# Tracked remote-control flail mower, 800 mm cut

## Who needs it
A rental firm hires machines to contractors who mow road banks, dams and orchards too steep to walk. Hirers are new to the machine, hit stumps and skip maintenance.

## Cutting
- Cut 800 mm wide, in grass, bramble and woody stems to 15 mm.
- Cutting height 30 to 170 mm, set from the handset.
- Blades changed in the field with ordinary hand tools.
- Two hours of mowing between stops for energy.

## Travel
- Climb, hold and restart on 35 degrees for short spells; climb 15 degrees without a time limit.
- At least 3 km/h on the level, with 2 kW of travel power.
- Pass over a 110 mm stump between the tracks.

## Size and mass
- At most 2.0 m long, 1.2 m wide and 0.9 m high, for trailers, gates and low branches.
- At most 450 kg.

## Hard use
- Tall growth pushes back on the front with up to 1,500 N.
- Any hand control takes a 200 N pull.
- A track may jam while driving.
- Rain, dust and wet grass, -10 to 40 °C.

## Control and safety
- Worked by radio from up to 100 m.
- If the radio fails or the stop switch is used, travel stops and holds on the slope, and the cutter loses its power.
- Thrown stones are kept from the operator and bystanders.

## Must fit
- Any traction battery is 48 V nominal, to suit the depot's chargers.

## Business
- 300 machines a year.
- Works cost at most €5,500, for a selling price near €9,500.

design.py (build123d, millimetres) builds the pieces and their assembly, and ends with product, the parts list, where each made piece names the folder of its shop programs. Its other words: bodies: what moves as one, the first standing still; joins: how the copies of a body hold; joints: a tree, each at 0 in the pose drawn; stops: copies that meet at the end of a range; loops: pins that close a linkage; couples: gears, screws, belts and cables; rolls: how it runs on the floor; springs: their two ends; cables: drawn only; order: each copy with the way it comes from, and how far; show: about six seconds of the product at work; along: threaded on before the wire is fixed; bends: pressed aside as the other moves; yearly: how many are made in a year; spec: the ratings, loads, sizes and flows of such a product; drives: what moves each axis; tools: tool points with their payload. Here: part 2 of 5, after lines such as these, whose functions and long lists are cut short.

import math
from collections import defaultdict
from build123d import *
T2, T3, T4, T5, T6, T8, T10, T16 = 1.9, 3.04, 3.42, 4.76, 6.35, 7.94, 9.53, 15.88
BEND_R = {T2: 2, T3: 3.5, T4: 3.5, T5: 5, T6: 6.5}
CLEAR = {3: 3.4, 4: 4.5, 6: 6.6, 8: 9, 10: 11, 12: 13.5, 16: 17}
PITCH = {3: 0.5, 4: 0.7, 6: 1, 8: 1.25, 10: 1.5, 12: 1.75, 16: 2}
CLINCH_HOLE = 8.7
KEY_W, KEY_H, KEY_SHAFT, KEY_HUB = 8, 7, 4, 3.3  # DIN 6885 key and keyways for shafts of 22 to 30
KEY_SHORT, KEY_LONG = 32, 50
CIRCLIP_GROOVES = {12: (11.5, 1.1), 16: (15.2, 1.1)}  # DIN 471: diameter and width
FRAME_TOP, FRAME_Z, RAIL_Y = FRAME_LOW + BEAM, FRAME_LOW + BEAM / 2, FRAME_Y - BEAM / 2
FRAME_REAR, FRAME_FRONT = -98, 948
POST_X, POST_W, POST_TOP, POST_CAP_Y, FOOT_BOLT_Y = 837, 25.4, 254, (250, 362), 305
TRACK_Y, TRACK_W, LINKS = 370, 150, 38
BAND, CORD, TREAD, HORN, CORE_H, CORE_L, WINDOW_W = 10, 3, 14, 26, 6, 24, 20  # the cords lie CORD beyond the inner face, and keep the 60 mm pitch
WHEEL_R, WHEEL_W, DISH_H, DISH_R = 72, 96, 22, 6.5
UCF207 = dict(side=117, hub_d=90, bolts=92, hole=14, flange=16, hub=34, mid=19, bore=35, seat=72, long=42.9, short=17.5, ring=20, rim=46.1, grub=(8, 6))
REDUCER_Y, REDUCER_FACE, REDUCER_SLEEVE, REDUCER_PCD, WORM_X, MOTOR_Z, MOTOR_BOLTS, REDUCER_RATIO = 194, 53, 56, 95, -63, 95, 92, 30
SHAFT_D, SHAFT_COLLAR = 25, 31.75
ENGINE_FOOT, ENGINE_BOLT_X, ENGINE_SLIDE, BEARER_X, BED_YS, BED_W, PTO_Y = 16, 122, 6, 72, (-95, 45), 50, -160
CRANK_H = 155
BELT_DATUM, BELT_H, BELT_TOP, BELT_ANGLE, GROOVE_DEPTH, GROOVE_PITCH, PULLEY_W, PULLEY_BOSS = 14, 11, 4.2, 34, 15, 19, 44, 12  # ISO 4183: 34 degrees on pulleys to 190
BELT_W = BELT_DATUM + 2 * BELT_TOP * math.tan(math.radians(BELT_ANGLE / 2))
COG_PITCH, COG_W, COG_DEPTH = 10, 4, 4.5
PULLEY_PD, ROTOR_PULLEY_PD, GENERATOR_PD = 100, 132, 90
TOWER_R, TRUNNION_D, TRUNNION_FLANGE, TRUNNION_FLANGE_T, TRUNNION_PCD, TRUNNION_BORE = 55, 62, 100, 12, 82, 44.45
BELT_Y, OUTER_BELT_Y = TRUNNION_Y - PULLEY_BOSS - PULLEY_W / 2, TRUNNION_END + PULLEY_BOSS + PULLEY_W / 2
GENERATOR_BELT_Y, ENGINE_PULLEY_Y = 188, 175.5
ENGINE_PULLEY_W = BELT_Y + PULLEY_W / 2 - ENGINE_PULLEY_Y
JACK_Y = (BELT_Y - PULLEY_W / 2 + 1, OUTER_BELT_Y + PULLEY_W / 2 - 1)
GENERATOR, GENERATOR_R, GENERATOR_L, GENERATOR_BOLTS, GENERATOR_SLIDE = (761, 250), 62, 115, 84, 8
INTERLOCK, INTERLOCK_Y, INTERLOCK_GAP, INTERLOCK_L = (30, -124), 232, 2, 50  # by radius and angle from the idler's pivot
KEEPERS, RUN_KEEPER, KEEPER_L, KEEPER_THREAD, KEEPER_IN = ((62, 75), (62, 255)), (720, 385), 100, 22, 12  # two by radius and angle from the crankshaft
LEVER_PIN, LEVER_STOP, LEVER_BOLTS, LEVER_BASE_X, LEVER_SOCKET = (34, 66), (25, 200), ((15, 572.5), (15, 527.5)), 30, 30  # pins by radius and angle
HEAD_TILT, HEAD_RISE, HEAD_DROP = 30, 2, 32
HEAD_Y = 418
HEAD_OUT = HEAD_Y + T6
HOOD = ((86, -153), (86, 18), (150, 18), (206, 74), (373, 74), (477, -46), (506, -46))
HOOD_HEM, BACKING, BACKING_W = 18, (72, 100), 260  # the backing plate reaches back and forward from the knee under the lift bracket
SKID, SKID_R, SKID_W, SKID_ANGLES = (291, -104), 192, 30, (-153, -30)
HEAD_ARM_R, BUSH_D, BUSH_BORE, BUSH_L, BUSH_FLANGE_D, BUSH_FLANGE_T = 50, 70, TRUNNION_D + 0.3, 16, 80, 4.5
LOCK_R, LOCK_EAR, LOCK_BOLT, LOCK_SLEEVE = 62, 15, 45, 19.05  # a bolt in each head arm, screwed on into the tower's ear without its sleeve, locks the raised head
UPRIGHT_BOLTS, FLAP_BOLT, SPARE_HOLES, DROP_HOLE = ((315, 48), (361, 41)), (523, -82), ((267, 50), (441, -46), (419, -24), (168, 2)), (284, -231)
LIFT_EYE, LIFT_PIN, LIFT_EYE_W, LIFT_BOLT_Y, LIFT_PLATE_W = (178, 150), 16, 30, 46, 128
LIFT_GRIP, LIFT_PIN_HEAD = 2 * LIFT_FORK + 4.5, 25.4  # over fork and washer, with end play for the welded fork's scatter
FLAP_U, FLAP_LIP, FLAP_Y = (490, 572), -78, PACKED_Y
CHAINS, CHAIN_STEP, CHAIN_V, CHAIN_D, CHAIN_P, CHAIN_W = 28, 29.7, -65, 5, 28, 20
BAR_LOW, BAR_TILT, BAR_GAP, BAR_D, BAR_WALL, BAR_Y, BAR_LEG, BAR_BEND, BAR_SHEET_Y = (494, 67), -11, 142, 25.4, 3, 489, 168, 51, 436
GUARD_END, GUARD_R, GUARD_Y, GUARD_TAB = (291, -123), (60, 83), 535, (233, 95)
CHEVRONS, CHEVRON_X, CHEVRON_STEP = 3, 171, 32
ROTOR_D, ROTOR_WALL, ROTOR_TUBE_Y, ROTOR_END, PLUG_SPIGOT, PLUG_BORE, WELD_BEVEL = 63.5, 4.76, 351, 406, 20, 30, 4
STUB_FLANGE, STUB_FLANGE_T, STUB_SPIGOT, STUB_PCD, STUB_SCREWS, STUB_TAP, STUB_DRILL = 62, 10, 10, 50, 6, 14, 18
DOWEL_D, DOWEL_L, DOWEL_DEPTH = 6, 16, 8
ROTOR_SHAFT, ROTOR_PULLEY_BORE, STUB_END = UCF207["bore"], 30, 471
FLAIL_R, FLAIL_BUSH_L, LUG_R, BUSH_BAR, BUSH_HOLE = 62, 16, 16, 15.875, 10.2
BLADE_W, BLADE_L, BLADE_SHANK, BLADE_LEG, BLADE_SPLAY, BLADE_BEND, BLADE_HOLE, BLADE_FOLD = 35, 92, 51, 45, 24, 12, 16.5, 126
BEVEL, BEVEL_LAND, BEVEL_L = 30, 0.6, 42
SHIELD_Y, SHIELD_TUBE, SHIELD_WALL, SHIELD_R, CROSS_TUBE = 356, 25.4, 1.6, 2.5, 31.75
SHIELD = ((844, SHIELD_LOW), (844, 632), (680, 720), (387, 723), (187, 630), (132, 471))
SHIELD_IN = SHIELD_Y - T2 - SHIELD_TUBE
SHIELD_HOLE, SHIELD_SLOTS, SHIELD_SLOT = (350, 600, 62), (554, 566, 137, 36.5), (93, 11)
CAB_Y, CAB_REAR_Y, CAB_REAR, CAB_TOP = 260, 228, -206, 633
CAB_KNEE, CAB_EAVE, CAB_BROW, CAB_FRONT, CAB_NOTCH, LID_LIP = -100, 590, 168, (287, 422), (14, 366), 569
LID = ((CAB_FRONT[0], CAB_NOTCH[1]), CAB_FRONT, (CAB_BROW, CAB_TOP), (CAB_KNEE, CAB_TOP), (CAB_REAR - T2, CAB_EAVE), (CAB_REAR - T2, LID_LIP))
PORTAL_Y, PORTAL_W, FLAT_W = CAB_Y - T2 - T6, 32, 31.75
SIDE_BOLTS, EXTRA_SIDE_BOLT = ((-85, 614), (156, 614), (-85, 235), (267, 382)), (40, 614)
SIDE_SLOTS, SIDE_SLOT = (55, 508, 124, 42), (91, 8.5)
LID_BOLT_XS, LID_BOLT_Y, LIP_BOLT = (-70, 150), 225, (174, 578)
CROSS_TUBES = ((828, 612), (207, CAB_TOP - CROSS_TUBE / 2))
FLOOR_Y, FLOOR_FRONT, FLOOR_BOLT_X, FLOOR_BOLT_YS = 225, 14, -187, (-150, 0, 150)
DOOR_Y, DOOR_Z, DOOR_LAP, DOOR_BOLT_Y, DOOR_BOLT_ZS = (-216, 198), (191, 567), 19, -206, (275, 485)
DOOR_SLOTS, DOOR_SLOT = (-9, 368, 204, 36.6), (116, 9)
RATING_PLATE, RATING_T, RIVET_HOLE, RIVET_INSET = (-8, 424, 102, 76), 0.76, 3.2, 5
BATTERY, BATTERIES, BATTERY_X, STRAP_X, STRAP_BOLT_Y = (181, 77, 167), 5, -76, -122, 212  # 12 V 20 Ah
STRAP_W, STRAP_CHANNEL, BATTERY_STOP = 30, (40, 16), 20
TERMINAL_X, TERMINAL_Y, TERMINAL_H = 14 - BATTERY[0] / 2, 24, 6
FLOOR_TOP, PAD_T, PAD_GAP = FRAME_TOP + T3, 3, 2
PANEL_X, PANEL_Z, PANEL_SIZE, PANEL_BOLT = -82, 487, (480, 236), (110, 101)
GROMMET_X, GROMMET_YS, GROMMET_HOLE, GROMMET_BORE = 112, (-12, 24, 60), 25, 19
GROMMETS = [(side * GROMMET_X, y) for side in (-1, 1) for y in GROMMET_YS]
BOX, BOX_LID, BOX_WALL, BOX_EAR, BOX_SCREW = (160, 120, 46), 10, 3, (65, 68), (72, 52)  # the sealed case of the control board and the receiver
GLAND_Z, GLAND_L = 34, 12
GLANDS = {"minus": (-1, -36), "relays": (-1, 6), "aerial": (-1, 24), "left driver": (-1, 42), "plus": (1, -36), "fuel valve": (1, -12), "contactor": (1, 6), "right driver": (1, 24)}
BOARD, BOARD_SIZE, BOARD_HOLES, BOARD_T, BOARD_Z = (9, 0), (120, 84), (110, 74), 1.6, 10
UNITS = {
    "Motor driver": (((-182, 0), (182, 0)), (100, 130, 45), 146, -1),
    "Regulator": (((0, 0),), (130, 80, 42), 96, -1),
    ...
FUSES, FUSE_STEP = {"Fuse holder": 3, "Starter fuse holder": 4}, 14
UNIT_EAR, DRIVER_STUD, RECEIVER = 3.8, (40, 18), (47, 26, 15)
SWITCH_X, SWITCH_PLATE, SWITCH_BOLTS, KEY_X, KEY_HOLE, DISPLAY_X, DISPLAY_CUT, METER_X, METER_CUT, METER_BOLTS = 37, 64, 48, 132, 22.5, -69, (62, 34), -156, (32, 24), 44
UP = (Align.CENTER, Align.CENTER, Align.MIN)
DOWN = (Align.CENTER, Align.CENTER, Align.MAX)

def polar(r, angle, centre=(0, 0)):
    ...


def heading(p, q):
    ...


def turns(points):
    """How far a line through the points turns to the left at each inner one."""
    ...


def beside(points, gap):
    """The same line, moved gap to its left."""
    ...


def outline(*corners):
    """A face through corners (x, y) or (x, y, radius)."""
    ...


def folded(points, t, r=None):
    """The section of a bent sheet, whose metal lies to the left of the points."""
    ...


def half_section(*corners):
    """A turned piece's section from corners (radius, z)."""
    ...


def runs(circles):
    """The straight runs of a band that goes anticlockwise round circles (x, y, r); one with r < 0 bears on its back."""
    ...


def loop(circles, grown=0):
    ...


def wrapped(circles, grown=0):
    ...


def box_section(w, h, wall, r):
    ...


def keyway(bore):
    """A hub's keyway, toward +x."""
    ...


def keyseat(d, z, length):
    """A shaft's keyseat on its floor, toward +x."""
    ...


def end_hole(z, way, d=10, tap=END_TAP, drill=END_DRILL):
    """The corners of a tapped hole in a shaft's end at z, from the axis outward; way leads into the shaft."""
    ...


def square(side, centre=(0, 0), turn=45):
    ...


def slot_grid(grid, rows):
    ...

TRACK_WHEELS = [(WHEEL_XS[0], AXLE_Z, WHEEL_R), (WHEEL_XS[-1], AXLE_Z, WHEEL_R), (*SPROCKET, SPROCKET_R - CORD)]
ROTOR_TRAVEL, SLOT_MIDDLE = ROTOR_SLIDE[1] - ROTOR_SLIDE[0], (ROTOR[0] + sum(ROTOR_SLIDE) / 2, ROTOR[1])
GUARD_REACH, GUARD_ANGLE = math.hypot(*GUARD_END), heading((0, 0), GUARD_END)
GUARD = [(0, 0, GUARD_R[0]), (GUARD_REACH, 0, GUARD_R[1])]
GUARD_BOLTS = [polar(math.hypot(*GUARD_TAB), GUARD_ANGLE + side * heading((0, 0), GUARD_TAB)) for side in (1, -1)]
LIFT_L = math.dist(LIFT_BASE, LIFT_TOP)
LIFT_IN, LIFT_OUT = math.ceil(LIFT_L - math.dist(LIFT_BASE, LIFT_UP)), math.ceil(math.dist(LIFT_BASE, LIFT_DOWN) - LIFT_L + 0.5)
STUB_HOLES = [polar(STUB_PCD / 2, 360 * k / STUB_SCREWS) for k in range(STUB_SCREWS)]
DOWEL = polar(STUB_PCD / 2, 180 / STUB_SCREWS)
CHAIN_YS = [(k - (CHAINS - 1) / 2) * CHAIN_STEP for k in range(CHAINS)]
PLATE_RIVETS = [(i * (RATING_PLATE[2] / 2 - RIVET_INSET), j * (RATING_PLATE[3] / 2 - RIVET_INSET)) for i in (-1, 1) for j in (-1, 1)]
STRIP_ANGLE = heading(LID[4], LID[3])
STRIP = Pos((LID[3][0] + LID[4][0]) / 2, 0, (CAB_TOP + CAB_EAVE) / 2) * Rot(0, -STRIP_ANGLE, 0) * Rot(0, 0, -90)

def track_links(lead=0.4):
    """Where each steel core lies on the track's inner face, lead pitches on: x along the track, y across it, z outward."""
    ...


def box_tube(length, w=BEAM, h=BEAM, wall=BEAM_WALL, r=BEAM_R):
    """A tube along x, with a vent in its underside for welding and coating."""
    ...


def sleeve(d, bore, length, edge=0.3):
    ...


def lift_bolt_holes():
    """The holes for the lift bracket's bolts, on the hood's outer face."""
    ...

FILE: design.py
def make_hood():
    """A hem stiffens its rear edge."""
    rear, low = HOOD[0][0], HOOD[0][1] + T4
    with BuildPart() as hood:
        extrude(folded([*HOOD[:0:-1], (rear, low), (rear - HOOD_HEM, low)], T4), HEAD_Y, both=True)
        for hole in lift_bolt_holes():
            extrude(hole, -T4, mode=Mode.SUBTRACT)
    return hood.part


HOOD_BACKING = beside([polar(BACKING[1], 0, HOOD[3]), HOOD[3], polar(BACKING[0], heading(HOOD[3], HOOD[2]), HOOD[3])], T4)


def make_hood_backing():  # spreads the lift cylinder's push over the hood
    with BuildPart() as backing:
        extrude(folded(HOOD_BACKING, T6), BACKING_W / 2, both=True)
        for hole in lift_bolt_holes():
            extrude(hole, -T4 - T6, mode=Mode.SUBTRACT)
    return backing.part


def make_side_plate():
    rim, top = SKID_R - T6, beside(HOOD, 3)
    rear, front = [polar(rim, angle, SKID) for angle in SKID_ANGLES]
    lip = HOOD[-1][1]
    with BuildPart() as plate:
        with BuildSketch():
            add(outline(
                rear, front, (472, -168), (512, -112), (540, -96, 10), (540, lip - 5, 3), (486, lip - 5), (486, lip), (top[5][0] + 3, lip), (*top[4], 8), (*top[3], 8), top[2], (*top[1], 5), (*top[0], 3)))
            with BuildLine():
                ThreePointArc(rear, polar(rim, -90, SKID), front)
                Line(front, rear)
            make_face()
            with Locations(SLOT_MIDDLE):
                SlotCenterToCenter(ROTOR_TRAVEL, STUB_FLANGE + 4, mode=Mode.SUBTRACT)
            with Locations(*square(UCF207["bolts"], SLOT_MIDDLE)):
                SlotCenterToCenter(ROTOR_TRAVEL, CLEAR[12], mode=Mode.SUBTRACT)
            with Locations(*UPRIGHT_BOLTS, FLAP_BOLT):
                Circle(CLEAR[10] / 2, mode=Mode.SUBTRACT)
            with Locations(*SPARE_HOLES):
                Circle(9 / 2, mode=Mode.SUBTRACT)
            with Locations(*GUARD_BOLTS):
                Circle(8 / 2, mode=Mode.SUBTRACT)
            add(wrapped([(*DROP_HOLE, 22), (*polar(28, 165, DROP_HOLE), 4)]), mode=Mode.SUBTRACT)
        extrude(amount=T6)
    return plate.part


def make_skid():
    with BuildPart() as skid:
        with BuildSketch(Plane.XZ.rotated((0, 0, SKID_ANGLES[0]))):
            with Locations((SKID_R - T6 / 2, 0)):
                Rectangle(T6, SKID_W)
        revolve(axis=Axis.Z, revolution_arc=SKID_ANGLES[1] - SKID_ANGLES[0])
    return skid.part


def make_head_arm():
    (u, _), (_, v), ledge = HOOD[0], HOOD[1], HOOD[2][0]
    with BuildPart() as arm:
        with BuildSketch():
            add(outline(polar(HEAD_ARM_R, -122), (u, -112), (u, v), (ledge - 4, v), (ledge - 4, v + 8), polar(HEAD_ARM_R, 80), (0, 0)))
            Circle(HEAD_ARM_R)
            Circle(BUSH_D / 2, mode=Mode.SUBTRACT)
            with Locations(polar(LOCK_R, -HEAD_TILT)):
                Circle(12 / 2, mode=Mode.SUBTRACT)
        extrude(amount=T10)
    return arm.part


def make_lock_sleeve():
    return sleeve(LOCK_SLEEVE, CLEAR[12], LOCK_BOLT - T10)


LIFT_PLATE = ((154, 22), HOOD[3], (262, HOOD[3][1]))


def make_lift_plate():
    with BuildPart() as plate:
        extrude(folded(LIFT_PLATE, T5), LIFT_PLATE_W / 2, both=True)
        for hole in lift_bolt_holes():
            extrude(hole, T5, mode=Mode.SUBTRACT)
    return plate.part


def make_lift_ear():
    rear, knee, front = beside(LIFT_PLATE, T5)
    with BuildPart() as ear:
        with BuildSketch():
            add(outline(polar(14, 45, rear), knee, (front[0] - 6, front[1]), (front[0] - 6, front[1] + 6), polar(22, 38, LIFT_EYE), LIFT_EYE, polar(22, 182, LIFT_EYE)))
            with Locations(LIFT_EYE):
                Circle(22)
                Circle(LIFT_PIN / 2 + 0.15, mode=Mode.SUBTRACT)
        extrude(amount=T8)
    return ear.part


def make_lift_pin():
    r, head, (groove, width) = LIFT_PIN / 2 - 0.03, LIFT_PIN_HEAD / 2, CIRCLIP_GROOVES[LIFT_PIN]
    end = -LIFT_GRIP - 5
    with BuildPart() as pin:
        revolve(half_section(
            (0, end), (r - 1, end), (r, end + 1), (r, -LIFT_GRIP - width), (groove / 2, -LIFT_GRIP - width), (groove / 2, -LIFT_GRIP), (r, -LIFT_GRIP), (r, 0),
            (head, 0), (head, 3), (head - 1.5, 4.5), (0, 4.5)), Axis.Z)
    return pin.part


def make_chain_flap():
    """z runs across the head; the top lies on the hood's lip, with the chain rail and two cheeks folded down."""
    (rear, front), v, fold = FLAP_U, HOOD[-1][1], BEND_R[T4] + T4
    wide, side = FLAP_Y + T4 - fold, FLAP_Y + T4
    with BuildPart() as flap:
        extrude(Plane.ZY.offset(-rear) * folded([(-FLAP_Y, -116), (-FLAP_Y, v), (FLAP_Y, v), (FLAP_Y, -116)], T4), front - fold - 4 - rear, dir=(1, 0, 0))
        extrude(outline((rear, v - 10), (504, -100), (518, -114, 8), (front, -88), (front, -120), (rear, -120)), side, both=True, mode=Mode.SUBTRACT)
        extrude(folded([(front - 20, v), (front - T4, v), (front - T4, FLAP_LIP)], T4), wide - 2, both=True)
        with BuildSketch(Plane.XY):
            with Locations(FLAP_BOLT):
                Circle(CLEAR[10] / 2)
        extrude(amount=side, both=True, mode=Mode.SUBTRACT)
        with BuildSketch(Plane.ZY.offset(-front)):
            with Locations(*[(y, CHAIN_V) for y in CHAIN_YS]):
                Circle(8.4 / 2)
        extrude(amount=T4, mode=Mode.SUBTRACT)
    return flap.part


def make_push_tube():
    """The long run lies along y, and both legs point to -x."""
    with BuildPart() as tube:
        with BuildLine() as path:
            FilletPolyline((-BAR_LEG, -BAR_Y), (0, -BAR_Y), (0, BAR_Y), (-BAR_LEG, BAR_Y), radius=BAR_BEND)
        with BuildSketch(Plane.YZ.offset(-BAR_LEG)):
            with Locations((-BAR_Y, 0)):
                Circle(BAR_D / 2)
                Circle(BAR_D / 2 - BAR_WALL, mode=Mode.SUBTRACT)
        sweep(path=path.wire())
    return tube.part


def make_push_sheet():
    with BuildPart() as sheet:
        with BuildSketch():
            RectangleRounded(2 * BAR_SHEET_Y, BAR_GAP + 2, 2)
        extrude(amount=T2)
    return sheet.part


def on_bar(x, y):
    """From the push bar's frame, whose origin is the lower tube, to the head's."""
    return polar(y, BAR_TILT + 90, polar(x, BAR_TILT, BAR_LOW))


def make_push_upright():
    r = BAR_D / 2
    with BuildPart() as upright:
        with BuildSketch():
            add(outline(
                (298, 36, 8), (374, 24, 12), (398, 60, 10), on_bar(-r - 8, -r - 3), on_bar(0, -r - 3), on_bar(0, r), on_bar(r, r), on_bar(r, BAR_GAP - r - 3), on_bar(0, BAR_GAP),
                on_bar(-22, BAR_GAP), on_bar(-33, BAR_GAP - 34), (*on_bar(-99, BAR_GAP - 37), 4), (300, 66, 8)))
            with Locations(on_bar(0, 0), on_bar(0, BAR_GAP)):
                Circle(r, mode=Mode.SUBTRACT)
            with Locations(*UPRIGHT_BOLTS):
                Circle(CLEAR[10] / 2, mode=Mode.SUBTRACT)
        extrude(amount=T6)
    return upright.part


def make_push_rib():
    """Ties both tubes and the sheet together in the middle; the origin is the lower tube."""
    r = BAR_D / 2
    with BuildPart() as rib:
        with BuildSketch():
            add(outline((-r - 10, 0, 3), (0, 0), (0, r), (r, r), (r, BAR_GAP - r), (0, BAR_GAP - r), (0, BAR_GAP), (-r - 10, BAR_GAP, 3)))
            with Locations((0, 0), (0, BAR_GAP)):
                Circle(r, mode=Mode.SUBTRACT)
        extrude(amount=T5)
    return rib.part


def make_guard_face():
    with BuildPart() as face:
        with BuildSketch():
            add(wrapped(GUARD))
            with Locations((122, 0)):
                Circle(5, mode=Mode.SUBTRACT)
            with Locations(*[(CHEVRON_X + k * CHEVRON_STEP, 0) for k in range(CHEVRONS)]):
                add(outline((0, 0), (10, -25), (14, -25), (4, 0), (14, 25), (10, 25)), mode=Mode.SUBTRACT)  # too narrow for a finger
        extrude(amount=T2)
    return face.part


def make_guard_rim():
    """One rolled strip, with its seam in the middle of the lower run."""
    p, q = runs(GUARD)[0]
    with BuildPart() as rim:
        with BuildSketch():
            add(wrapped(GUARD))
            add(wrapped(GUARD, -T2), mode=Mode.SUBTRACT)
            with Locations((Vector(p) + Vector(q)) / 2):
                Rectangle(0.5, 10, rotation=heading(p, q), mode=Mode.SUBTRACT)
        extrude(amount=GUARD_Y - T2 - HEAD_OUT)
    return rim.part


GUARD_SLOPE = heading(*runs(GUARD)[1][::-1])
GUARD_TAB_GAP = GUARD_TAB[1] * math.cos(math.radians(GUARD_SLOPE)) - GUARD_TAB[0] * math.sin(math.radians(GUARD_SLOPE)) - GUARD_R[0]


def make_guard_tab():
    with BuildPart() as tab:
        with BuildSketch():
            add(outline((-13, -GUARD_TAB_GAP), (13, -GUARD_TAB_GAP), (13, 13, 12), (-13, 13, 12)))
            Circle(CLEAR[8] / 2, mode=Mode.SUBTRACT)
        extrude(amount=T3)
    return tab.part


def make_guard_back():  # closes the guard behind the side plate
    edge = beside(HOOD, 3)[0][0]
    with BuildPart() as back:
        with BuildSketch():
            add(wrapped(GUARD).rotate(Axis.Z, GUARD_ANGLE))
            add(outline((-200, -200), (edge, -200), (edge, 15), (edge - 6, 15), (edge - 6, 200), (-200, 200)), mode=Mode.INTERSECT)
            Circle(TRUNNION_D / 2 + 3, mode=Mode.SUBTRACT)
        extrude(amount=T3)
    return back.part


def make_rotor_tube():
    with BuildPart() as tube:
        with BuildSketch():
            Circle(ROTOR_D / 2)
            Circle(ROTOR_D / 2 - ROTOR_WALL, mode=Mode.SUBTRACT)
        extrude(amount=ROTOR_TUBE_Y, both=True)
    return tube.part


def make_rotor_plug():
    """z = 0 is its outer face, which is finished with its bore and holes once the rotor is welded and straightened."""
    r, spigot, bore, seam = ROTOR_D / 2, ROTOR_D / 2 - ROTOR_WALL - 0.1, PLUG_BORE / 2, ROTOR_TUBE_Y - ROTOR_END
    end = seam - PLUG_SPIGOT
    with BuildPart() as plug:
        revolve(half_section(
            (bore, end), (spigot - 1, end), (spigot, end + 1), (spigot, seam), (r - WELD_BEVEL, seam), (r, seam + WELD_BEVEL), (r, 0), (bore + 0.6, 0), (bore, -0.6)), Axis.Z)
        with Locations(*STUB_HOLES):
            Hole(6 / 2, STUB_TAP)
            Hole((6 - PITCH[6]) / 2, STUB_DRILL)
        with Locations((*DOWEL, 0)):
            Hole(DOWEL_D / 2 - 0.005, DOWEL_DEPTH + 2)
            with Locations((0, 0, -DOWEL_DEPTH - 2)):
                Cone(0, DOWEL_D / 2 - 0.1, 0.3 * DOWEL_D, align=DOWN, mode=Mode.SUBTRACT)
    return plug.part


def rotor_stub(driven):
    """z = 0 is the rotor's face. Spigot and dowel bring the stub back to where it was when the rotor was balanced"""
    spigot, flange, r, pulley_r = PLUG_BORE / 2 - 0.01, STUB_FLANGE / 2, ROTOR_SHAFT / 2 - 0.01, ROTOR_PULLEY_BORE / 2 - 0.01
    shoulder, end = OUTER_BELT_Y - PULLEY_W / 2 - ROTOR_END, (JACK_Y[1] if driven else STUB_END) - ROTOR_END
    outer = [(r, shoulder - 0.5), (r - 0.5, shoulder), (pulley_r, shoulder), (pulley_r, end - 1), (pulley_r - 1, end), *end_hole(end, -1)[::-1]] if driven else [(r, end - 1), (r - 1, end), (0, end)]
    with BuildPart() as stub:
        revolve(half_section(
            (0, -STUB_SPIGOT), (spigot - 1, -STUB_SPIGOT), (spigot, 1 - STUB_SPIGOT), (spigot, 0), (flange, 0), (flange, STUB_FLANGE_T), (r + 1.5, STUB_FLANGE_T), (r, STUB_FLANGE_T + 2.5), *outer), Axis.Z)
        with Locations(*STUB_HOLES):
            Hole(CLEAR[6] / 2)
        with Locations(DOWEL):
            Hole(DOWEL_D / 2 + 0.05)
        if driven:
            extrude(keyseat(ROTOR_PULLEY_BORE, OUTER_BELT_Y - ROTOR_END, KEY_SHORT), KEY_H, mode=Mode.SUBTRACT)
    return stub.part


def make_drive_stub():
    return rotor_stub(True)


def make_idle_stub():
    return rotor_stub(False)


def make_flail_lug():
    """The rotor's axis is the origin."""
    with BuildPart() as lug:
        with BuildSketch():
            add(outline((20, -19), (FLAIL_R, -LUG_R), (FLAIL_R, LUG_R), (20, 19)))
            with Locations((FLAIL_R, 0)):
                Circle(LUG_R)
                Circle(10.5 / 2, mode=Mode.SUBTRACT)
            Circle(ROTOR_D / 2, mode=Mode.SUBTRACT)
        extrude(amount=T6)
    return lug.part


def make_flail_bush():
    return sleeve(BUSH_BAR, BUSH_HOLE, FLAIL_BUSH_L)


def bevels():
    """Both cutting edges, across a blade whose underside is ground."""
    rise = T5 - BEVEL_LAND
    run = rise / math.tan(math.radians(BEVEL))
    return [Plane.YZ * outline((side * BLADE_W / 2, rise), (side * (BLADE_W / 2 - run), 0), (side * BLADE_W / 2, 0)) for side in (-1, 1)]


def make_straight_blade():
    with BuildPart() as blade:
        with BuildSketch():
            Circle(BLADE_W / 2)
            Rectangle(BLADE_L, BLADE_W, align=(Align.MIN, Align.CENTER))
            Circle(BLADE_HOLE / 2, mode=Mode.SUBTRACT)
        extrude(amount=T5)
        for bevel in bevels():
            extrude(Pos(BLADE_L - BEVEL_L, 0, 0) * bevel, BEVEL_L, dir=(1, 0, 0), mode=Mode.SUBTRACT)
    return blade.part


def make_bent_blade():
    """The cutting leg lies flat along x, and the shank rises from the origin."""
    shank = Plane(Rot(0, BLADE_SPLAY, 0) * Pos(-BLADE_SHANK, 0, 0))
    with BuildPart() as blade:
        extrude(Plane.XZ * folded([polar(BLADE_SHANK, 180 - BLADE_SPLAY), (0, 0), (BLADE_LEG, 0)], T5, BLADE_BEND), BLADE_W / 2, both=True)
        with BuildSketch(shank):
            Circle(BLADE_W / 2)
        extrude(amount=T5)
        with BuildSketch(shank):
            Circle(BLADE_HOLE / 2)
        extrude(amount=T5, mode=Mode.SUBTRACT)
        for bevel in bevels():
            extrude(bevel, BLADE_LEG + 1, both=True, mode=Mode.SUBTRACT)
    return blade.part


# ---------------------------------------------------------------- Shields


def make_shield():
    with BuildPart() as shield:
        with BuildSketch():
            add(outline(*[(*corner, 3) for corner in SHIELD]))
            with Locations(SHIELD_HOLE[:2]):
                Circle(SHIELD_HOLE[2] / 2, mode=Mode.SUBTRACT)
            with Locations(*slot_grid(SHIELD_SLOTS, 4)):
                SlotOverall(*SHIELD_SLOT, mode=Mode.SUBTRACT)
        extrude(amount=T2)
    return shield.part


def shield_tubes():
    """Each tube's ends on its centre line, and the mitres there. The front tube stands square on its foot, and the lower one butts against it."""
    corners = [*SHIELD, SHIELD[0]]
    middle, bends = beside(corners, SHIELD_TUBE / 2), turns(corners)
    fall = heading(SHIELD[-1], SHIELD[0])
    middle[-1] = polar((SHIELD[0][0] - SHIELD_TUBE - middle[-2][0]) / math.cos(math.radians(fall)), fall, middle[-2])
    return list(zip(middle, middle[1:], [0] + [b / 2 for b in bends], [-b / 2 for b in bends] + [fall]))


def shield_tube(index):
    p, q, start, end = shield_tubes()[index]
    length, half = math.dist(p, q), SHIELD_TUBE / 2
    lean = lambda angle: half * math.tan(math.radians(angle))
    with BuildPart() as tube:
        extrude(Plane.YZ.offset(-SHIELD_TUBE) * box_section(SHIELD_TUBE, SHIELD_TUBE, SHIELD_WALL, SHIELD_R), length + 2 * SHIELD_TUBE)
        extrude(outline((-2 * lean(start), -2 * half), (length - 2 * lean(end), -2 * half), (length + 2 * lean(end), 2 * half), (2 * lean(start), 2 * half)), SHIELD_TUBE, both=True, mode=Mode.INTERSECT)
    return tube.part


def make_shield_front_tube():
    return shield_tube(0)


def make_shield_brow_tube():
    return shield_tube(1)


def make_shield_top_tube():
    return shield_tube(2)


def make_shield_slope_tube():
    return shield_tube(3)


def make_shield_rear_tube():
    return shield_tube(4)


def make_shield_lower_tube():
    return shield_tube(5)


def make_cross_tube():
    return box_tube(2 * SHIELD_IN, CROSS_TUBE, CROSS_TUBE, SHIELD_WALL, SHIELD_R)


def make_shield_foot():
    with BuildPart() as foot:
        with BuildSketch():
            add(outline((-18, -15, 4), (18, -15, 4), (18, SHIELD_Y + 4 - FOOT_BOLT_Y, 4), (-18, SHIELD_Y + 4 - FOOT_BOLT_Y, 4)))
            Circle(CLEAR[8] / 2, mode=Mode.SUBTRACT)
        extrude(amount=T5)
    return foot.part


def make_shield_tab():
    reach = CROSS_TUBES[1][0] + 10 - LID_BOLT_XS[1]
    with BuildPart() as tab:
        with BuildSketch():
            add(outline((-13, -15, 6), (reach, -15, 2), (reach, 15, 2), (-13, 15, 6)))
            Circle(CLEAR[6] / 2, mode=Mode.SUBTRACT)
        extrude(amount=T3)
    return tab.part


# ---------------------------------------------------------------- Cabinet


def make_cabinet_portal():
    front, brow, top = CAB_FRONT[0] - T2 - 1, CAB_BROW - 2, CAB_TOP - T2
    outer = [(front, FRAME_TOP), (front, CAB_FRONT[1] - 1), (brow, top), (FRAME_REAR + 4, top), (FRAME_REAR + 4, FRAME_TOP)]
    inner = beside(outer, PORTAL_W)
    with BuildPart() as portal:
        with BuildSketch():
            add(outline(outer[0], *[(*p, 5) for p in outer[1:4]], outer[4], inner[4], *[(*p, 12) for p in inner[3:0:-1]], inner[0]))
            with Locations(*SIDE_BOLTS):
                Circle(6 / 2, mode=Mode.SUBTRACT)
            with Locations(EXTRA_SIDE_BOLT):
                Circle(8 / 2, mode=Mode.SUBTRACT)
        extrude(amount=T6)
    return portal.part


def cross_bar(bolt_y):
    with BuildPart() as bar:
        Box(2 * PORTAL_Y, FLAT_W, T6, align=UP)
        with GridLocations(2 * bolt_y, 0, 2, 1):
            Hole(6 / 2)
    return bar.part


def make_lid_bar():
    return cross_bar(LID_BOLT_Y)


def make_panel_bar():
    return cross_bar(PANEL_BOLT[0])


FLOOR_NUTS = [(FLOOR_BOLT_X, y) for y in FLOOR_BOLT_YS]
STRAP_NUTS = [(STRAP_X, side * STRAP_BOLT_Y) for side in (-1, 1)]


def make_cabinet_floor():
    rear, knee = CAB_REAR + T3 + BEND_R[T3] + 0.5, CAB_KNEE - 2
    wide = [(rear, FLOOR_Y + 1), (knee, CAB_Y - 5, 3), (knee, FLOOR_Y, 3), (FLOOR_FRONT - 12, FLOOR_Y)]
    with BuildPart() as floor:
        extrude(outline(*[(x, -y, *r) for x, y, *r in wide], *wide[::-1]), T3, dir=(0, 0, 1))
        extrude(Plane.XZ * folded([(FLOOR_FRONT - 12, 0), (FLOOR_FRONT + 4, 0), (FLOOR_FRONT + 4, 40)], T3), FLOOR_Y, both=True)
        with Locations(*FLOOR_NUTS, *STRAP_NUTS):
            Hole(CLINCH_HOLE / 2)
    return floor.part


def make_battery_stop():
    with BuildPart() as stop:
        with BuildSketch():
            Rectangle(BATTERIES * BATTERY[1], BATTERY_STOP)
        extrude(amount=T6)
    return stop.part


BACK_NUTS = [(side * LIP_BOLT[0], LIP_BOLT[1]) for side in (-1, 1)] + [(DOOR_BOLT_Y, z) for z in DOOR_BOLT_ZS]

def make_cabinet_back():
    low = FRAME_TOP - T3
    with BuildPart() as back:
        extrude(Plane.XZ * folded([(CAB_REAR, CAB_EAVE - 2), (CAB_REAR, low), (FLOOR_BOLT_X + 13, low)], T3), CAB_REAR_Y - 2.5, both=True)
        with BuildSketch(Plane.YZ.offset(CAB_REAR)):
            with Locations((sum(DOOR_Y) / 2, sum(DOOR_Z) / 2 - 2)):
                RectangleRounded(DOOR_Y[1] - DOOR_Y[0] - 2 * DOOR_LAP, DOOR_Z[1] - DOOR_Z[0] - 16, 6)
            with Locations(*BACK_NUTS):
                Circle(CLINCH_HOLE / 2)
        extrude(amount=T3, mode=Mode.SUBTRACT)
        with BuildSketch(Plane.XY.offset(low)):
            with Locations(*FLOOR_NUTS):
                Circle(CLEAR[6] / 2)
        extrude(amount=T3, mode=Mode.SUBTRACT)
    return back.part


def make_door():
    """x runs to the left, y up."""
    with BuildPart() as door:
        with BuildSketch():
            with Locations((sum(DOOR_Y) / 2, sum(DOOR_Z) / 2)):
                RectangleRounded(DOOR_Y[1] - DOOR_Y[0], DOOR_Z[1] - DOOR_Z[0], 5)
            with Locations(*slot_grid(DOOR_SLOTS, 6)):
                SlotOverall(*DOOR_SLOT, mode=Mode.SUBTRACT)
            with Locations(*BACK_NUTS[2:]):
                Circle(CLEAR[6] / 2, mode=Mode.SUBTRACT)
        extrude(amount=T2)
    return door.part


def cabinet_side(side):
    plan = [(CAB_REAR, side * CAB_REAR_Y), (CAB_KNEE, side * CAB_Y), (CAB_FRONT[0], side * CAB_Y)]
    rear = CAB_REAR - 5
    eave = (rear, CAB_TOP + (rear - CAB_KNEE) * math.tan(math.radians(STRIP_ANGLE)))
    with BuildPart() as wall:
        extrude(folded(plan[::-side], T2), CAB_TOP, dir=(0, 0, 1))
        elevation = outline((rear, FRAME_TOP), (CAB_NOTCH[0], FRAME_TOP, 2), (*CAB_NOTCH, 3), (*LID[0], 2), (*CAB_FRONT, 4), (*LID[2], 4), LID[3], eave)
        extrude(Plane.XZ * elevation, CAB_Y + 1, both=True, mode=Mode.INTERSECT)
        with BuildSketch(Plane.XZ):
            with Locations(*slot_grid(SIDE_SLOTS, 3)):
                SlotOverall(*SIDE_SLOT)
            with Locations(*SIDE_BOLTS):
                Circle(CLEAR[6] / 2)
            if side > 0:
                with Locations(EXTRA_SIDE_BOLT):
                    Circle(CLEAR[8] / 2)
            else:
                with Locations(*LEVER_BOLTS):
                    Circle(CLEAR[6] / 2)
                with Locations(RATING_PLATE[:2]), Locations(*PLATE_RIVETS):
                    Circle(RIVET_HOLE / 2)
        extrude(amount=CAB_Y + 1, both=True, mode=Mode.SUBTRACT)
    return wall.part


def make_right_cabinet_side():
    return cabinet_side(-1)


def make_left_cabinet_side():
    return cabinet_side(1)


def make_lid():
    wide, narrow = CAB_Y - T2 - 0.3, CAB_REAR_Y - T2 - 0.8
    plan = [(CAB_REAR - 5, narrow), (CAB_REAR + 3, narrow), (CAB_KNEE + 3, wide), (CAB_FRONT[0] + 1, wide)]
    with BuildPart() as lid:
        extrude(Plane.XZ * folded(LID, T2), CAB_Y, both=True)
        extrude(outline(*[(x, -y) for x, y in plan], *plan[::-1]), CAB_TOP + 1, dir=(0, 0, 1), mode=Mode.INTERSECT)
        with BuildSketch(Plane.XY.offset(CAB_TOP)):
            with Locations(*[(x, side * LID_BOLT_Y) for x in LID_BOLT_XS for side in (-1, 1)]):
                Circle(CLEAR[6] / 2)
        extrude(amount=-T2, mode=Mode.SUBTRACT)
        with BuildSketch(Plane.YZ.offset(CAB_REAR)):
            with Locations(*BACK_NUTS[:2]):
                Circle(CLEAR[6] / 2)
        extrude(amount=-T2, mode=Mode.SUBTRACT)
        with BuildSketch(Plane(STRIP)):
            with Locations((SWITCH_X, 0)):  # 64 mm cam switch: shaft hole and four M4 on a 48 square
                Circle(6)
                with Locations(*square(SWITCH_BOLTS)):
                    Circle(CLEAR[4] / 2)
            with Locations((KEY_X, 0)):  # 22 mm panel switch
                Circle(KEY_HOLE / 2)
            with Locations((DISPLAY_X, 0)):
                Rectangle(*DISPLAY_CUT)
            with Locations((METER_X, 0)):
                Rectangle(*METER_CUT)
                with GridLocations(METER_BOLTS, 0, 2, 1):
                    Circle(CLEAR[3] / 2)
        extrude(amount=-T2, mode=Mode.SUBTRACT)
    return lid.part


def make_rating_plate():
    with BuildPart() as plate:
        with BuildSketch():
            RectangleRounded(*RATING_PLATE[2:], 3)
            with Locations(*PLATE_RIVETS):
                Circle(RIVET_HOLE / 2, mode=Mode.SUBTRACT)
        extrude(amount=RATING_T)
    return plate.part


def make_battery_strap():
    """Its top is folded to a channel, which holds the middle batteries down."""
    half, top, foot = BATTERIES * BATTERY[1] / 2 + PAD_GAP, BATTERY[2] + PAD_GAP, STRAP_BOLT_Y + 11
    side, lip = STRAP_CHANNEL[0] / 2, top + STRAP_CHANNEL[1]
    with BuildPart() as strap:
        extrude(Plane.YZ * folded([(-foot, 0), (-half, 0), (-half, top), (half, top), (half, 0), (foot, 0)], T2), STRAP_W / 2, both=True)
        extrude(Plane.XZ * folded([(-side, lip), (-side, top), (side, top), (side, lip)], T2), half - 12, both=True)
        with Locations((0, -STRAP_BOLT_Y), (0, STRAP_BOLT_Y)):
            Cylinder(CLEAR[6] / 2, 3 * T2, mode=Mode.SUBTRACT)
    return strap.part


UNIT_SCREWS = {name: [(x, y + side * span / 2) for x, y in spots for side in (-1, 1)] for name, (spots, _, span, _) in UNITS.items()}
BOARD_POSTS = [(BOARD[0] + i * BOARD_HOLES[0] / 2, BOARD[1] + j * BOARD_HOLES[1] / 2) for i in (-1, 1) for j in (-1, 1)]
BOX_EARS, BOX_SCREWS = [[(i * x, j * y) for i in (-1, 1) for j in (-1, 1)] for x, y in (BOX_EAR, BOX_SCREW)]


def make_board_plate():
    with BuildPart() as plate:
        with BuildSketch():
            RectangleRounded(*PANEL_SIZE, 6)
            with GridLocations(2 * PANEL_BOLT[0], 2 * PANEL_BOLT[1], 2, 2):
                Circle(CLEAR[6] / 2, mode=Mode.SUBTRACT)
            with Locations(*GROMMETS, *UNITS["Battery sensor"][0]):
                Circle(GROMMET_HOLE / 2, mode=Mode.SUBTRACT)
            with Locations(*BOX_EARS, *[spot for spots in UNIT_SCREWS.values() for spot in spots]):
                Circle(4 / 2, mode=Mode.SUBTRACT)
        extrude(amount=-T5)
    return plate.part


def make_control_board():
    with BuildPart() as board:
        with BuildSketch():
            Rectangle(*BOARD_SIZE)
            with GridLocations(*BOARD_HOLES, 2, 2):
                Circle(3.2 / 2, mode=Mode.SUBTRACT)
        extrude(amount=BOARD_T)
    return board.part


# ---------------------------------------------------------------- Bought units


def make_track():
    """Rubber track 150 x 60 x 38: zigzag lugs outside, steel cores with two guide horns inside, and a slit skin over each sprocket window."""
    links, gaps = track_links(), track_links(0.9)
    edge, pitch = TRACK_W / 2, loop(TRACK_WHEELS, CORD).length / LINKS
    with BuildPart(mode=Mode.PRIVATE) as lugs:
        zigzag = [(7, 11), (2, 28), (9, 42), (24, 43), (24, 64), (10, 65), (3, edge + 4), (-23, edge + 4), (-12, 53), (-24, 37), (-23, 19), (-16, 11)]
        for side in (1, -1):
            extrude(Pos(0, 0, BAND - 4.5) * outline(*[(side * s, side * y) for s, y in zigzag]), TREAD + 4.5, taper=18)
        Box(CORE_L + 2, 26, BAND + 2.5, align=UP)
    with BuildPart(mode=Mode.PRIVATE) as core:
        horns = [(-24, 2), (-20, -HORN), (-13, -HORN), (-WINDOW_W / 2, -CORE_H)]
        extrude(Plane.YZ * outline(*horns, *[(-y, z) for y, z in horns[::-1]]), CORE_L / 2, both=True)
        extrude(Plane.XZ * outline((-CORE_L / 2, 3), (-CORE_L / 2, -CORE_H), (-6, -HORN), (6, -HORN), (CORE_L / 2, -CORE_H), (CORE_L / 2, 3)), edge, both=True, mode=Mode.INTERSECT)
    with BuildPart(mode=Mode.PRIVATE) as window:
        with Locations((0, 0, BAND - 2.5)):
            Box(pitch - CORE_L - 4, WINDOW_W - 1, 14, align=DOWN)
        with Locations(Rot(0, 0, 32), Rot(0, 0, -32)):
            Box(26, 2.4, 2 * BAND + 2)
    with BuildPart() as track:
        extrude(wrapped(TRACK_WHEELS, BAND), edge, both=True)
        with Locations(*links):
            add(lugs.part)
        extrude(wrapped(TRACK_WHEELS, BAND + TREAD), edge, both=True, mode=Mode.INTERSECT)
        thinning = ((-edge, 4.5), (-WHEEL_W / 2 - 1, 0), (WHEEL_W / 2 + 1, 0), (edge, 4.5))
        loft([Pos(0, 0, y) * wrapped(TRACK_WHEELS, grown) for y, grown in thinning], ruled=True, mode=Mode.SUBTRACT)
        with Locations(*gaps):
            add(window.part, mode=Mode.SUBTRACT)
        with Locations(*links):
            add(core.part)
    return track.part


def make_belt(circles, cogs=False):
    """With its flanks as they stand in the grooves."""
    (p, q), path = runs(circles)[0], loop(circles)
    out, low = Vector(*polar(1, heading(p, q) - 90)), BELT_W / 2 - BELT_H * math.tan(math.radians(BELT_ANGLE / 2))
    section = outline((BELT_TOP, -BELT_W / 2), (BELT_TOP, BELT_W / 2), (BELT_TOP - BELT_H, low), (BELT_TOP - BELT_H, -low))
    with BuildPart() as belt:
        sweep(Plane((*p, 0), x_dir=out, z_dir=Vector(q) - Vector(p)) * section, path)
        if cogs:
            count = round(path.length / COG_PITCH)
            with Locations(*[Plane(path.position_at(k / count), x_dir=path.tangent_at(k / count), z_dir=(0, 0, 1)).location * Pos(0, BELT_H - BELT_TOP) for k in range(count)]):
                Box(COG_W, 2 * COG_DEPTH, BELT_W, mode=Mode.SUBTRACT)
    return belt.part


def belt_name(circles):
    return f"cogged V-belt BX{round((loop(circles).length - 43) / 25.4)}, 17 x 11"


def make_flange_housing(size):
    with BuildPart() as housing:
        with BuildSketch():
            RectangleRounded(size["side"], size["side"], (size["side"] - size["bolts"]) / 2)
        extrude(amount=size["flange"])
        fillet(housing.edges().group_by(Axis.Z)[-1], 1.5)
        with Locations((0, 0, size["flange"])):
            Cone(size["hub_d"] / 2 - 0.5, 0.46 * size["hub_d"], size["hub"] - size["flange"], align=UP)
        with Locations(Pos(0, 0, (size["flange"] + size["hub"]) / 2 + 1) * Rot(90, 0, 0)):  # the grease nipple
            Cylinder(3.5, size["hub_d"] / 2 + 4, align=UP)
            Cylinder(2.2, size["hub_d"] / 2 + 8, align=UP)
        with Locations((0, 0, size["mid"])):
            Sphere(size["seat"] / 2 + 0.05, mode=Mode.SUBTRACT)
        Cylinder(0.42 * size["side"], 0.7 * size["flange"], mode=Mode.SUBTRACT)
        with Locations(*square(size["bolts"])):
            Hole(size["hole"] / 2)
    return housing.part


def make_flange_outer_ring(size):
    with BuildPart() as ring:
        with Locations((0, 0, size["mid"])):
            Sphere(size["seat"] / 2)
            Cylinder(size["seat"], size["ring"], mode=Mode.INTERSECT)
            Cylinder(size["rim"] / 2 + 0.05, size["ring"], mode=Mode.SUBTRACT)
    return ring.part


def grub_seats(size):
    """Where the tips of an insert's two grub screws meet the shaft; z points outward."""
    return [Pos(0, 0, size["mid"] - size["short"] + size["long"] - size["grub"][1]) * Rot(0, 0, turn) * Pos(size["bore"] / 2, 0, 0) * Rot(0, 90, 0) for turn in (-100, 20)]


def make_flange_inner_ring(size):
    with BuildPart() as ring:
        with Locations((0, 0, size["mid"] - size["short"])):
            Cylinder(size["rim"] / 2, size["long"], align=UP)
        chamfer(ring.edges().filter_by(GeomType.CIRCLE), 0.6)
        Hole(size["bore"] / 2)
        with Locations(*grub_seats(size)):
            Cylinder(size["grub"][0] / 2, 16, mode=Mode.SUBTRACT)
    return ring.part


def make_reducer_case():
    """The output runs along y; the worm stands upright behind it."""
    with BuildPart() as case:
        with Locations((-15, 0, 0)):
            Box(174, 2 * REDUCER_FACE - 12, 144)
        fillet(case.edges().filter_by(Axis.Y), 10)
        with Locations(*[(-102, 0, z) for z in range(-48, 49, 16)]):
            Box(12, 70, 8, mode=Mode.SUBTRACT)
        Cylinder(REDUCER_PCD / 2 + 10, 2 * REDUCER_FACE, rotation=(90, 0, 0))
        with Locations((WORM_X, 0, MOTOR_Z)):
            Cylinder(36, 30, align=DOWN)
            Box(110, 110, 12, align=DOWN)
            with Locations(*square(MOTOR_BOLTS)):
                Cylinder(8 / 2, 12, align=DOWN, mode=Mode.SUBTRACT)
            Cylinder(14.05, MOTOR_Z + 60, align=DOWN, mode=Mode.SUBTRACT)
        with Locations((WORM_X, 0, -60)):  # the worm's thrust bearing
            Cylinder(18.05, 15, align=UP, mode=Mode.SUBTRACT)
        Cylinder(52, 26, rotation=(90, 0, 0), mode=Mode.SUBTRACT)
        Cylinder(20.05, 2 * REDUCER_FACE, rotation=(90, 0, 0), mode=Mode.SUBTRACT)
        for side in (-1, 1):
            with BuildSketch(Plane.XZ.offset(side * REDUCER_FACE)):
                with PolarLocations(REDUCER_PCD / 2, 4):
                    Circle(8 / 2)
            extrude(amount=-side * 15, mode=Mode.SUBTRACT)
    return case.part


def make_reducer_wheel():
    with BuildPart() as wheel:
        Cylinder(20, 2 * REDUCER_SLEEVE)
        Cylinder(48, 25.8)
        Hole(SHAFT_D / 2)
        extrude(keyway(SHAFT_D), REDUCER_SLEEVE, both=True, mode=Mode.SUBTRACT)
    return wheel.part


def make_reducer_worm():
    """z = 0 is the motor flange. The hollow end takes a 19 shaft with a 6 key."""
    with BuildPart() as worm:
        with Locations((0, 0, -1)):
            Cylinder(14, MOTOR_Z + 58.9, align=DOWN)
        with Locations((0, 0, -MOTOR_Z - 59.9)):
            Cylinder(18, 14.8, align=UP)
        Cylinder(9.5, 42, align=DOWN, mode=Mode.SUBTRACT)
        Box(12.3, 6, 42, align=(Align.MIN, Align.CENTER, Align.MAX), mode=Mode.SUBTRACT)
    return worm.part


def make_motor_case():
    with BuildPart() as case:
        with BuildSketch():
            RectangleRounded(110, 110, 8)
            with Locations(*square(MOTOR_BOLTS)):
                Circle(CLEAR[8] / 2, mode=Mode.SUBTRACT)
        extrude(amount=10)
        Cylinder(47, 160, align=UP)
        with Locations((0, 0, 80)):
            with PolarLocations(48, 16, 11.25):
                Box(6, 4, 120)
        Cylinder(44, 205, align=UP)  # the brake and Hall sensors
        with Locations((-54, 0, 150)):  # the socket for its two plugs
            Box(20, 44, 18)
        Cylinder(9.55, 20, align=UP, mode=Mode.SUBTRACT)
        with Locations((0, 0, 20)):
            Cylinder(25.5, 120, align=UP, mode=Mode.SUBTRACT)
    return case.part


def make_motor_rotor():
    with BuildPart() as rotor:
        with Locations((0, 0, -40)):
            Cylinder(9.5, 70, align=UP)
        with Locations((0, 0, 20.1)):
            Cylinder(25, 119.8, align=UP)
        with Locations((9.5, 0, -21)):  # its key
            Box(5, 6, 28)
    return rotor.part


def make_engine_crankcase():
    """The origin lies on the crankshaft, in the machine's middle plane."""
    with BuildPart() as case:
        extrude(Plane.XZ.offset(150) * outline((-80, -CRANK_H + 5), (80, -CRANK_H + 5), (105, -70, 30), (112, 75, 40), (68, 118), (-68, 118), (-98, 70, 30), (-98, -70, 30)), 240, dir=(0, 1, 0))
        with Locations((0, sum(BED_YS) / 2, -CRANK_H)):
            Box(2 * ENGINE_BOLT_X + 32, BED_YS[1] - BED_YS[0] + 40, ENGINE_FOOT, align=UP)
        with BuildSketch(Plane.XZ.offset(150)):  # the side cover with its bolt bosses
            Circle(72)
            with PolarLocations(84, 8, 22.5):
                Circle(10)
        extrude(amount=-PTO_Y - 150)
        with BuildSketch(Plane.XZ.offset(-PTO_Y)):
            with PolarLocations(84, 8, 22.5):
                RegularPolygon(6, 6, major_radius=False)
        extrude(amount=5)
        with BuildSketch(Plane.XZ.offset(-PTO_Y)):  # the cover's tapped holes, which take the belt keepers
            with Locations(*[polar(*spot) for spot in KEEPERS]):
                Circle(8 / 2)
        extrude(amount=-KEEPER_IN - 4, mode=Mode.SUBTRACT)
        with Locations((0, -20, 118)):
            Cylinder(52, 150, align=UP)
        with Locations(*[(0, -20, z) for z in range(130, 251, 15)]):  # the cooling fins
            Box(136, 150, 5)
        with BuildSketch(Plane.XY.offset(260)):
            with Locations((0, -20)):
                RectangleRounded(120, 130, 22)
        extrude(amount=55)
        with Locations((80, -110, 125)):  # the injection pump
            Cylinder(16, 50)
        with Locations(*[(side * ENGINE_BOLT_X, y, -CRANK_H) for side in (-1, 1) for y in BED_YS]):
            Cylinder(CLEAR[10] / 2, ENGINE_FOOT, align=UP, mode=Mode.SUBTRACT)
        Cylinder(16.05, -2 * PTO_Y, rotation=(90, 0, 0), mode=Mode.SUBTRACT)
        Cylinder(60, 120, rotation=(90, 0, 0), mode=Mode.SUBTRACT)
    return case.part


def make_engine_crankshaft():
    """z points out of the engine, from the machine's middle plane."""
    end = ENGINE_PULLEY_Y + ENGINE_PULLEY_W - 1
    r = SHAFT_D / 2 - 0.01
    with BuildPart() as shaft:
        revolve(half_section((0, -85), (16, -85), (16, -59.9), (58, -59.9), (58, 59.9), (16, 59.9), (16, ENGINE_PULLEY_Y), (r, ENGINE_PULLEY_Y), (r, end), *end_hole(end, -1)[::-1]), Axis.Z)
        extrude(keyseat(SHAFT_D, ENGINE_PULLEY_Y + ENGINE_PULLEY_W / 2, KEY_LONG), KEY_H, mode=Mode.SUBTRACT)
    return shaft.part


def make_engine_cowl():
    """The fan cowl and the recoil starter."""
    with BuildPart() as cowl:
        extrude(Plane.XZ.offset(-90) * wrapped([(-15, 12, 158), (0, 190, 75)]), 85, dir=(0, 1, 0))
        fillet(cowl.edges().group_by(Axis.Y)[-1], 20)
        with Locations(Pos(0, 175, 0) * Rot(-90, 0, 0)):
            Cone(112, 96, 62, align=UP)
            with PolarLocations(108, 24):
                with Locations((0, 0, 30)):
                    Box(22, 9, 36, mode=Mode.SUBTRACT)
    return cowl.part


def make_engine_tank():
    with BuildPart() as tank:
        with Locations((165, 10, 218)):
            Box(134, 290, 140)
        fillet(tank.edges(), 24)
        with Locations((165, 60, 288)):
            Cylinder(32, 18, align=UP)
        with Locations((85, -20, 285)):  # its stay on the cylinder head
            Box(50, 80, 12)
        with Locations((105, -20, 265)):
            Box(10, 80, 50)
    return tank.part


def make_engine_silencer():
    with BuildPart() as silencer:
        with Locations((-135, -55, 222)):
            Box(110, 200, 130)
        fillet(silencer.edges().filter_by(Axis.Y), 42)
        with Locations(Pos(-60, -20, 275) * Rot(0, -90, 0)):
            Cylinder(14, 60, align=UP)
        with Locations(*[(-135, y, 290) for y in range(-140, 31, 34)]):  # the heat guard
            Box(80, 5, 14)
        with BuildLine() as tail:  # the outlet, which blows upward
            FilletPolyline((-135, -150, 215), (-135, -185, 215), (-135, -185, 270), radius=22)
        with BuildSketch(Plane.XZ.offset(150)):
            with Locations((-135, 215)):
                Circle(14)
                Circle(12.5, mode=Mode.SUBTRACT)
        sweep(path=tail.wire())
    return silencer.part


def make_engine_air_cleaner():
    with BuildPart() as cleaner:
        with Locations((-20, 235, 0)):
            add(revolve(half_section((0, 150), (52, 150, 14), (52, 290, 8), (28, 296), (28, 312), (58, 316), (58, 360), (64, 360), (64, 368), (56, 371), (52, 386, 10), (3, 389), (3, 396), (0, 396)), Axis.Z, mode=Mode.PRIVATE))
        with Locations(Pos(-20, 45, 284) * Rot(-90, 0, 0)):
            Cylinder(17, 170, align=UP)
    return cleaner.part


def make_engine_starter():
    with BuildPart() as starter:
        with Locations(Pos(-138, 90, 54) * Rot(90, 0, 0)):
            Cylinder(38, 235, align=UP)
            Cylinder(30, 245, align=UP)
            Cylinder(13, 253, align=UP)
            with PolarLocations(32, 2, 140):
                Cylinder(5, 243, align=UP)
                Cylinder(3.8, 248, align=UP)  # the heads of its tie bolts
            with PolarLocations(21, 2, 50):  # the brush plate's screws
                Cylinder(3.5, 247.5, align=UP)
            with Locations((-4, 58, 0)):  # the solenoid
                Cylinder(24, 130, align=UP)
    return starter.part


def make_generator_case():
    """z = 0 is its mounting face."""
    with BuildPart() as case:
        Cylinder(GENERATOR_R, GENERATOR_L, align=DOWN)
        with Locations((0, 0, -GENERATOR_L / 2 - 5)):
            with PolarLocations(GENERATOR_R, 20, 9):
                Box(10, 8, 70, mode=Mode.SUBTRACT)
        with BuildSketch():
            RectangleRounded(GENERATOR_BOLTS + 20, GENERATOR_BOLTS + 20, 10)
        extrude(amount=-17)
        Cylinder(9.55, 20, align=DOWN, mode=Mode.SUBTRACT)
        with Locations((0, 0, -20)):
            Cylinder(30.5, 70, align=DOWN, mode=Mode.SUBTRACT)
        with Locations(*square(GENERATOR_BOLTS)):
            Cylinder(8 / 2, 17, align=DOWN, mode=Mode.SUBTRACT)
    return case.part


def make_generator_rotor():
    groove, rim = GENERATOR_BELT_Y + PTO_Y, GENERATOR_PD / 2 + BELT_TOP
    floor = BELT_W / 2 - GROOVE_DEPTH * math.tan(math.radians(BELT_ANGLE / 2))
    with BuildPart() as rotor:
        revolve(half_section(
            (0, -89.9), (30, -89.9), (30, -20.1), (9.5, -20.1), (9.5, groove - 11), (rim, groove - 11), (rim, groove - BELT_W / 2), (rim - GROOVE_DEPTH, groove - floor),
            (rim - GROOVE_DEPTH, groove + floor), (rim, groove + BELT_W / 2), (rim, groove + 11), (0, groove + 11)), Axis.Z)
    return rotor.part


def make_lift_barrel():
    """The foot's pin runs along y at the origin, the rod along z; valve block, pump and motor lie toward -x."""
    nose = LIFT_L - 38
    with BuildPart() as barrel:
        Cylinder(20, LIFT_EYE_W, rotation=(90, 0, 0))
        Box(36, LIFT_EYE_W, 40, align=UP)
        with Locations((-38, 0, 38)):
            Box(132, 68, 48, align=UP)
        with Locations((0, 0, 86)):
            Cylinder(27.5, nose - 86, align=UP)
        with Locations((0, 0, nose)):
            Cylinder(29, 22, align=DOWN)
        with Locations((-68, 0, 86)):
            Cylinder(37, 145, align=UP)
            Cylinder(14, 156, align=UP)
        with Locations((-14, -31, 86)):  # the oil pipe to the rod side
            Cylinder(3, nose - 120, align=UP)
        with Locations(Pos(-14, -18, nose - 34) * Rot(90, 0, 0)):
            Cylinder(7, 19, align=UP)
        with Locations((0, 0, nose)):
            Cylinder(12.55, nose - 90 + LIFT_IN, align=DOWN, mode=Mode.SUBTRACT)
        Cylinder(LIFT_PIN / 2 + 0.1, LIFT_EYE_W, rotation=(90, 0, 0), mode=Mode.SUBTRACT)
    return barrel.part


def make_lift_rod():
    """The origin is its eye."""
    with BuildPart() as rod:
        Cylinder(12.5, LIFT_L - 90, align=DOWN)
        Cylinder(18, LIFT_EYE_W, rotation=(90, 0, 0))
        Cylinder(LIFT_PIN / 2 + 0.1, LIFT_EYE_W, rotation=(90, 0, 0), mode=Mode.SUBTRACT)
    return rod.part


def chain_link():
    """A link in the xz plane; the middle of its upper end's wire is the origin."""
    r = (CHAIN_W - CHAIN_D) / 2
    low = r - CHAIN_P - CHAIN_D
    with BuildPart() as link:
        with BuildLine(Plane.XZ):
            Line((-r, low), (-r, -r))
            ThreePointArc((-r, -r), (0, 0), (r, -r))
            Line((r, -r), (r, low))
            ThreePointArc((r, low), (0, low - r), (-r, low))
        with BuildSketch(Plane.XY.offset(low)):
            with Locations((-r, 0)):
                Circle(CHAIN_D / 2)
        sweep()
    return link.part


def make_chain_top():
    return chain_link()


def make_chain_tail():
    """The origin is the middle of the wire that they hang on."""
    link = chain_link().solid()
    return Part([Pos(0, 0, CHAIN_D + 0.05 - k * (CHAIN_P - 0.05)) * Rot(0, 0, 90 * (k % 2)) * link for k in range(4)])


def make_battery():
    with BuildPart() as battery:
        Box(*BATTERY, align=UP)
        fillet(battery.edges().filter_by(Axis.Z) + battery.edges().group_by(Axis.Z)[0], 4)
        with Locations(*[(TERMINAL_X, side * TERMINAL_Y, BATTERY[2]) for side in (-1, 1)]):
            Cylinder(7, TERMINAL_H, align=UP)
    return battery.part


def make_unit(name):
    """A cased electrical unit with two screw ears; drivers, converter and regulator are finned, and the sensor is a ring."""
    _, (length, width, height), span, _ = UNITS[name]
    with BuildPart() as unit:
        with BuildSketch():
            RectangleRounded(min(length, 30), span + 12, 4)
            with GridLocations(0, span, 1, 2):
                Circle(CLEAR[4] / 2, mode=Mode.SUBTRACT)
        extrude(amount=UNIT_EAR)
        if name in ("Motor driver", "Converter", "Regulator"):
            Box(length, width, height, align=UP)
            with Locations((0, 0, height)):
                with GridLocations(10, 0, length // 10 - 1, 1):
                    Box(6, width, height / 3, align=DOWN, mode=Mode.SUBTRACT)
            if name == "Motor driver":
                with GridLocations(0, 2 * DRIVER_STUD[0], 1, 2):
                    Cylinder(5, height + DRIVER_STUD[1], align=UP)
        elif name == "Relay block":
            Box(length, width, 12, align=UP)
            with GridLocations(length / 3, 0, 3, 1):
                Box(length / 3 - 2, width - 8, height, align=UP)
        elif name == "Battery sensor":
            Cylinder(length / 2, height, align=UP)
            Cylinder(GROMMET_HOLE / 2 - 0.2, T5 + 1, align=DOWN)  # its collar lines the plate's hole
            Hole(GROMMET_BORE / 2)
        else:
            Box(length, width, height - 8, align=UP)
            with Locations((0, -width / 4)):
                Cylinder(5, height, align=UP)
            with Locations((0, width / 4)), GridLocations(FUSE_STEP, 0, FUSES.get(name, 1), 1):
                Cylinder(4, height, align=UP)
    return unit.part


def box_shell(height):
    """Half of the control box, open toward +z, with a post in each corner."""
    with BuildPart() as shell:
        with BuildSketch():
            RectangleRounded(*BOX[:2], 8)
        extrude(amount=height)
        with BuildSketch(Plane.XY.offset(BOX_WALL)):
            Rectangle(BOX[0] - 2 * BOX_WALL, BOX[1] - 2 * BOX_WALL)
            with Locations(*[(x + math.copysign(2, x), y + math.copysign(2, y)) for x, y in BOX_SCREWS]):
                RectangleRounded(16, 16, 5, mode=Mode.SUBTRACT)
        extrude(amount=height, mode=Mode.SUBTRACT)
    return shell.part


def make_control_box():
    """With its ears, the board's bosses and its cable glands."""
    with BuildPart() as box:
        add(box_shell(BOX[2]))
        with BuildSketch():
            with Locations(*BOX_EARS):
                RectangleRounded(14, 2 * (BOX_EAR[1] - BOX[1] / 2) + 2, 3)
                Circle(CLEAR[4] / 2, mode=Mode.SUBTRACT)
        extrude(amount=UNIT_EAR)
        with Locations(*BOARD_POSTS):
            Cylinder(3.5, BOARD_Z, align=UP)
        with Locations(*[(*spot, BOARD_Z) for spot in BOARD_POSTS]):
            Hole(3 / 2, 6)
        with Locations(*[(*spot, BOX[2]) for spot in BOX_SCREWS]):
            Hole(4 / 2, 12)
        for side, y in GLANDS.values():
            with Locations(Pos(side * BOX[0] / 2, y, GLAND_Z) * Rot(0, 90 * side, 0)):
                Cylinder(7.5, GLAND_L, align=UP)
                Cylinder(2.1, 2 * GLAND_L, mode=Mode.SUBTRACT)
    return box.part


def make_control_box_lid():
    """z = 0 is its outer face."""
    with BuildPart() as lid:
        add(box_shell(BOX_LID))
        with Locations(*BOX_SCREWS):
            Hole(CLEAR[4] / 2)
    return lid.part


def make_receiver():
    with BuildPart() as receiver:
        Box(*RECEIVER, align=UP)
        fillet(receiver.edges().filter_by(Axis.Z), 2)
    return receiver.part


def make_interlock():
    """z = 0 is its sensing face."""
    with BuildPart() as switch:
        Cylinder(12 / 2, INTERLOCK_L, align=DOWN)
    return switch.part


def make_switch_plate():
    with BuildPart() as plate:
        with BuildSketch():
            RectangleRounded(SWITCH_PLATE, SWITCH_PLATE, 4)
        extrude(amount=6)
        Cylinder(28, 21, align=UP)
        with Locations((0, 0, 6)):
            Cylinder(24.5, 15, align=UP, mode=Mode.SUBTRACT)
        with Locations((0, 0, 14)):
            with PolarLocations(26, 3, -90):  # for a padlock
                Box(10, 8, 9, mode=Mode.SUBTRACT)
        Hole(4.05)
        with Locations(*square(SWITCH_BOLTS)):
            Hole(CLEAR[4] / 2)
            with Locations((0, 0, 3)):
                Cylinder(4.3, 20, align=UP, mode=Mode.SUBTRACT)
    return plate.part


def make_switch_knob():
    with BuildPart() as knob:
        with Locations((0, 0, 6.1)):
            Cylinder(24, 8, align=UP)
        extrude(Plane.XZ * outline((-22, 10), (22, 10), (22, 30, 2), (-22, 36, 2)), 6, both=True)
        with Locations((0, 0, 7)):
            Cylinder(4, 27, align=DOWN)
    return knob.part


def make_switch_body():
    with BuildPart() as body:
        Box(58, 58, 48, align=DOWN)
        fillet(body.edges().filter_by(Axis.Z), 3)
        Cylinder(4.05, 18.2, align=DOWN, mode=Mode.SUBTRACT)
        with Locations(*square(SWITCH_BOLTS)):
            Cylinder(4 / 2, 12, align=DOWN, mode=Mode.SUBTRACT)
    return body.part


def make_key_switch():
    with BuildPart() as switch:
        Cylinder(11, 40, align=DOWN)
        Cylinder(15, 9, align=UP)
        with Locations((0, 0, 9)):
            Box(3, 8, 8, align=UP)
        with Locations((0, 0, 24)):
            Cylinder(11, 6, rotation=(0, 90, 0))
        with Locations((-6, -36, 7)):
            Box(9, 50, 3, rotation=(0, 0, -12))
        with Locations(Pos(-12, -56, 19) * Rot(90 - STRIP_ANGLE, 0, 0)):
            Cylinder(18, 16, align=UP)
            with Locations((0, 0, 3)):
                Cylinder(15.5, 13, align=UP, mode=Mode.SUBTRACT)
    return switch.part


def make_key_switch_nut():
    with BuildPart() as nut:
        with BuildSketch():
            RegularPolygon(13.5, 6, major_radius=False)
            Circle(11, mode=Mode.SUBTRACT)
        extrude(amount=5)
    return nut.part
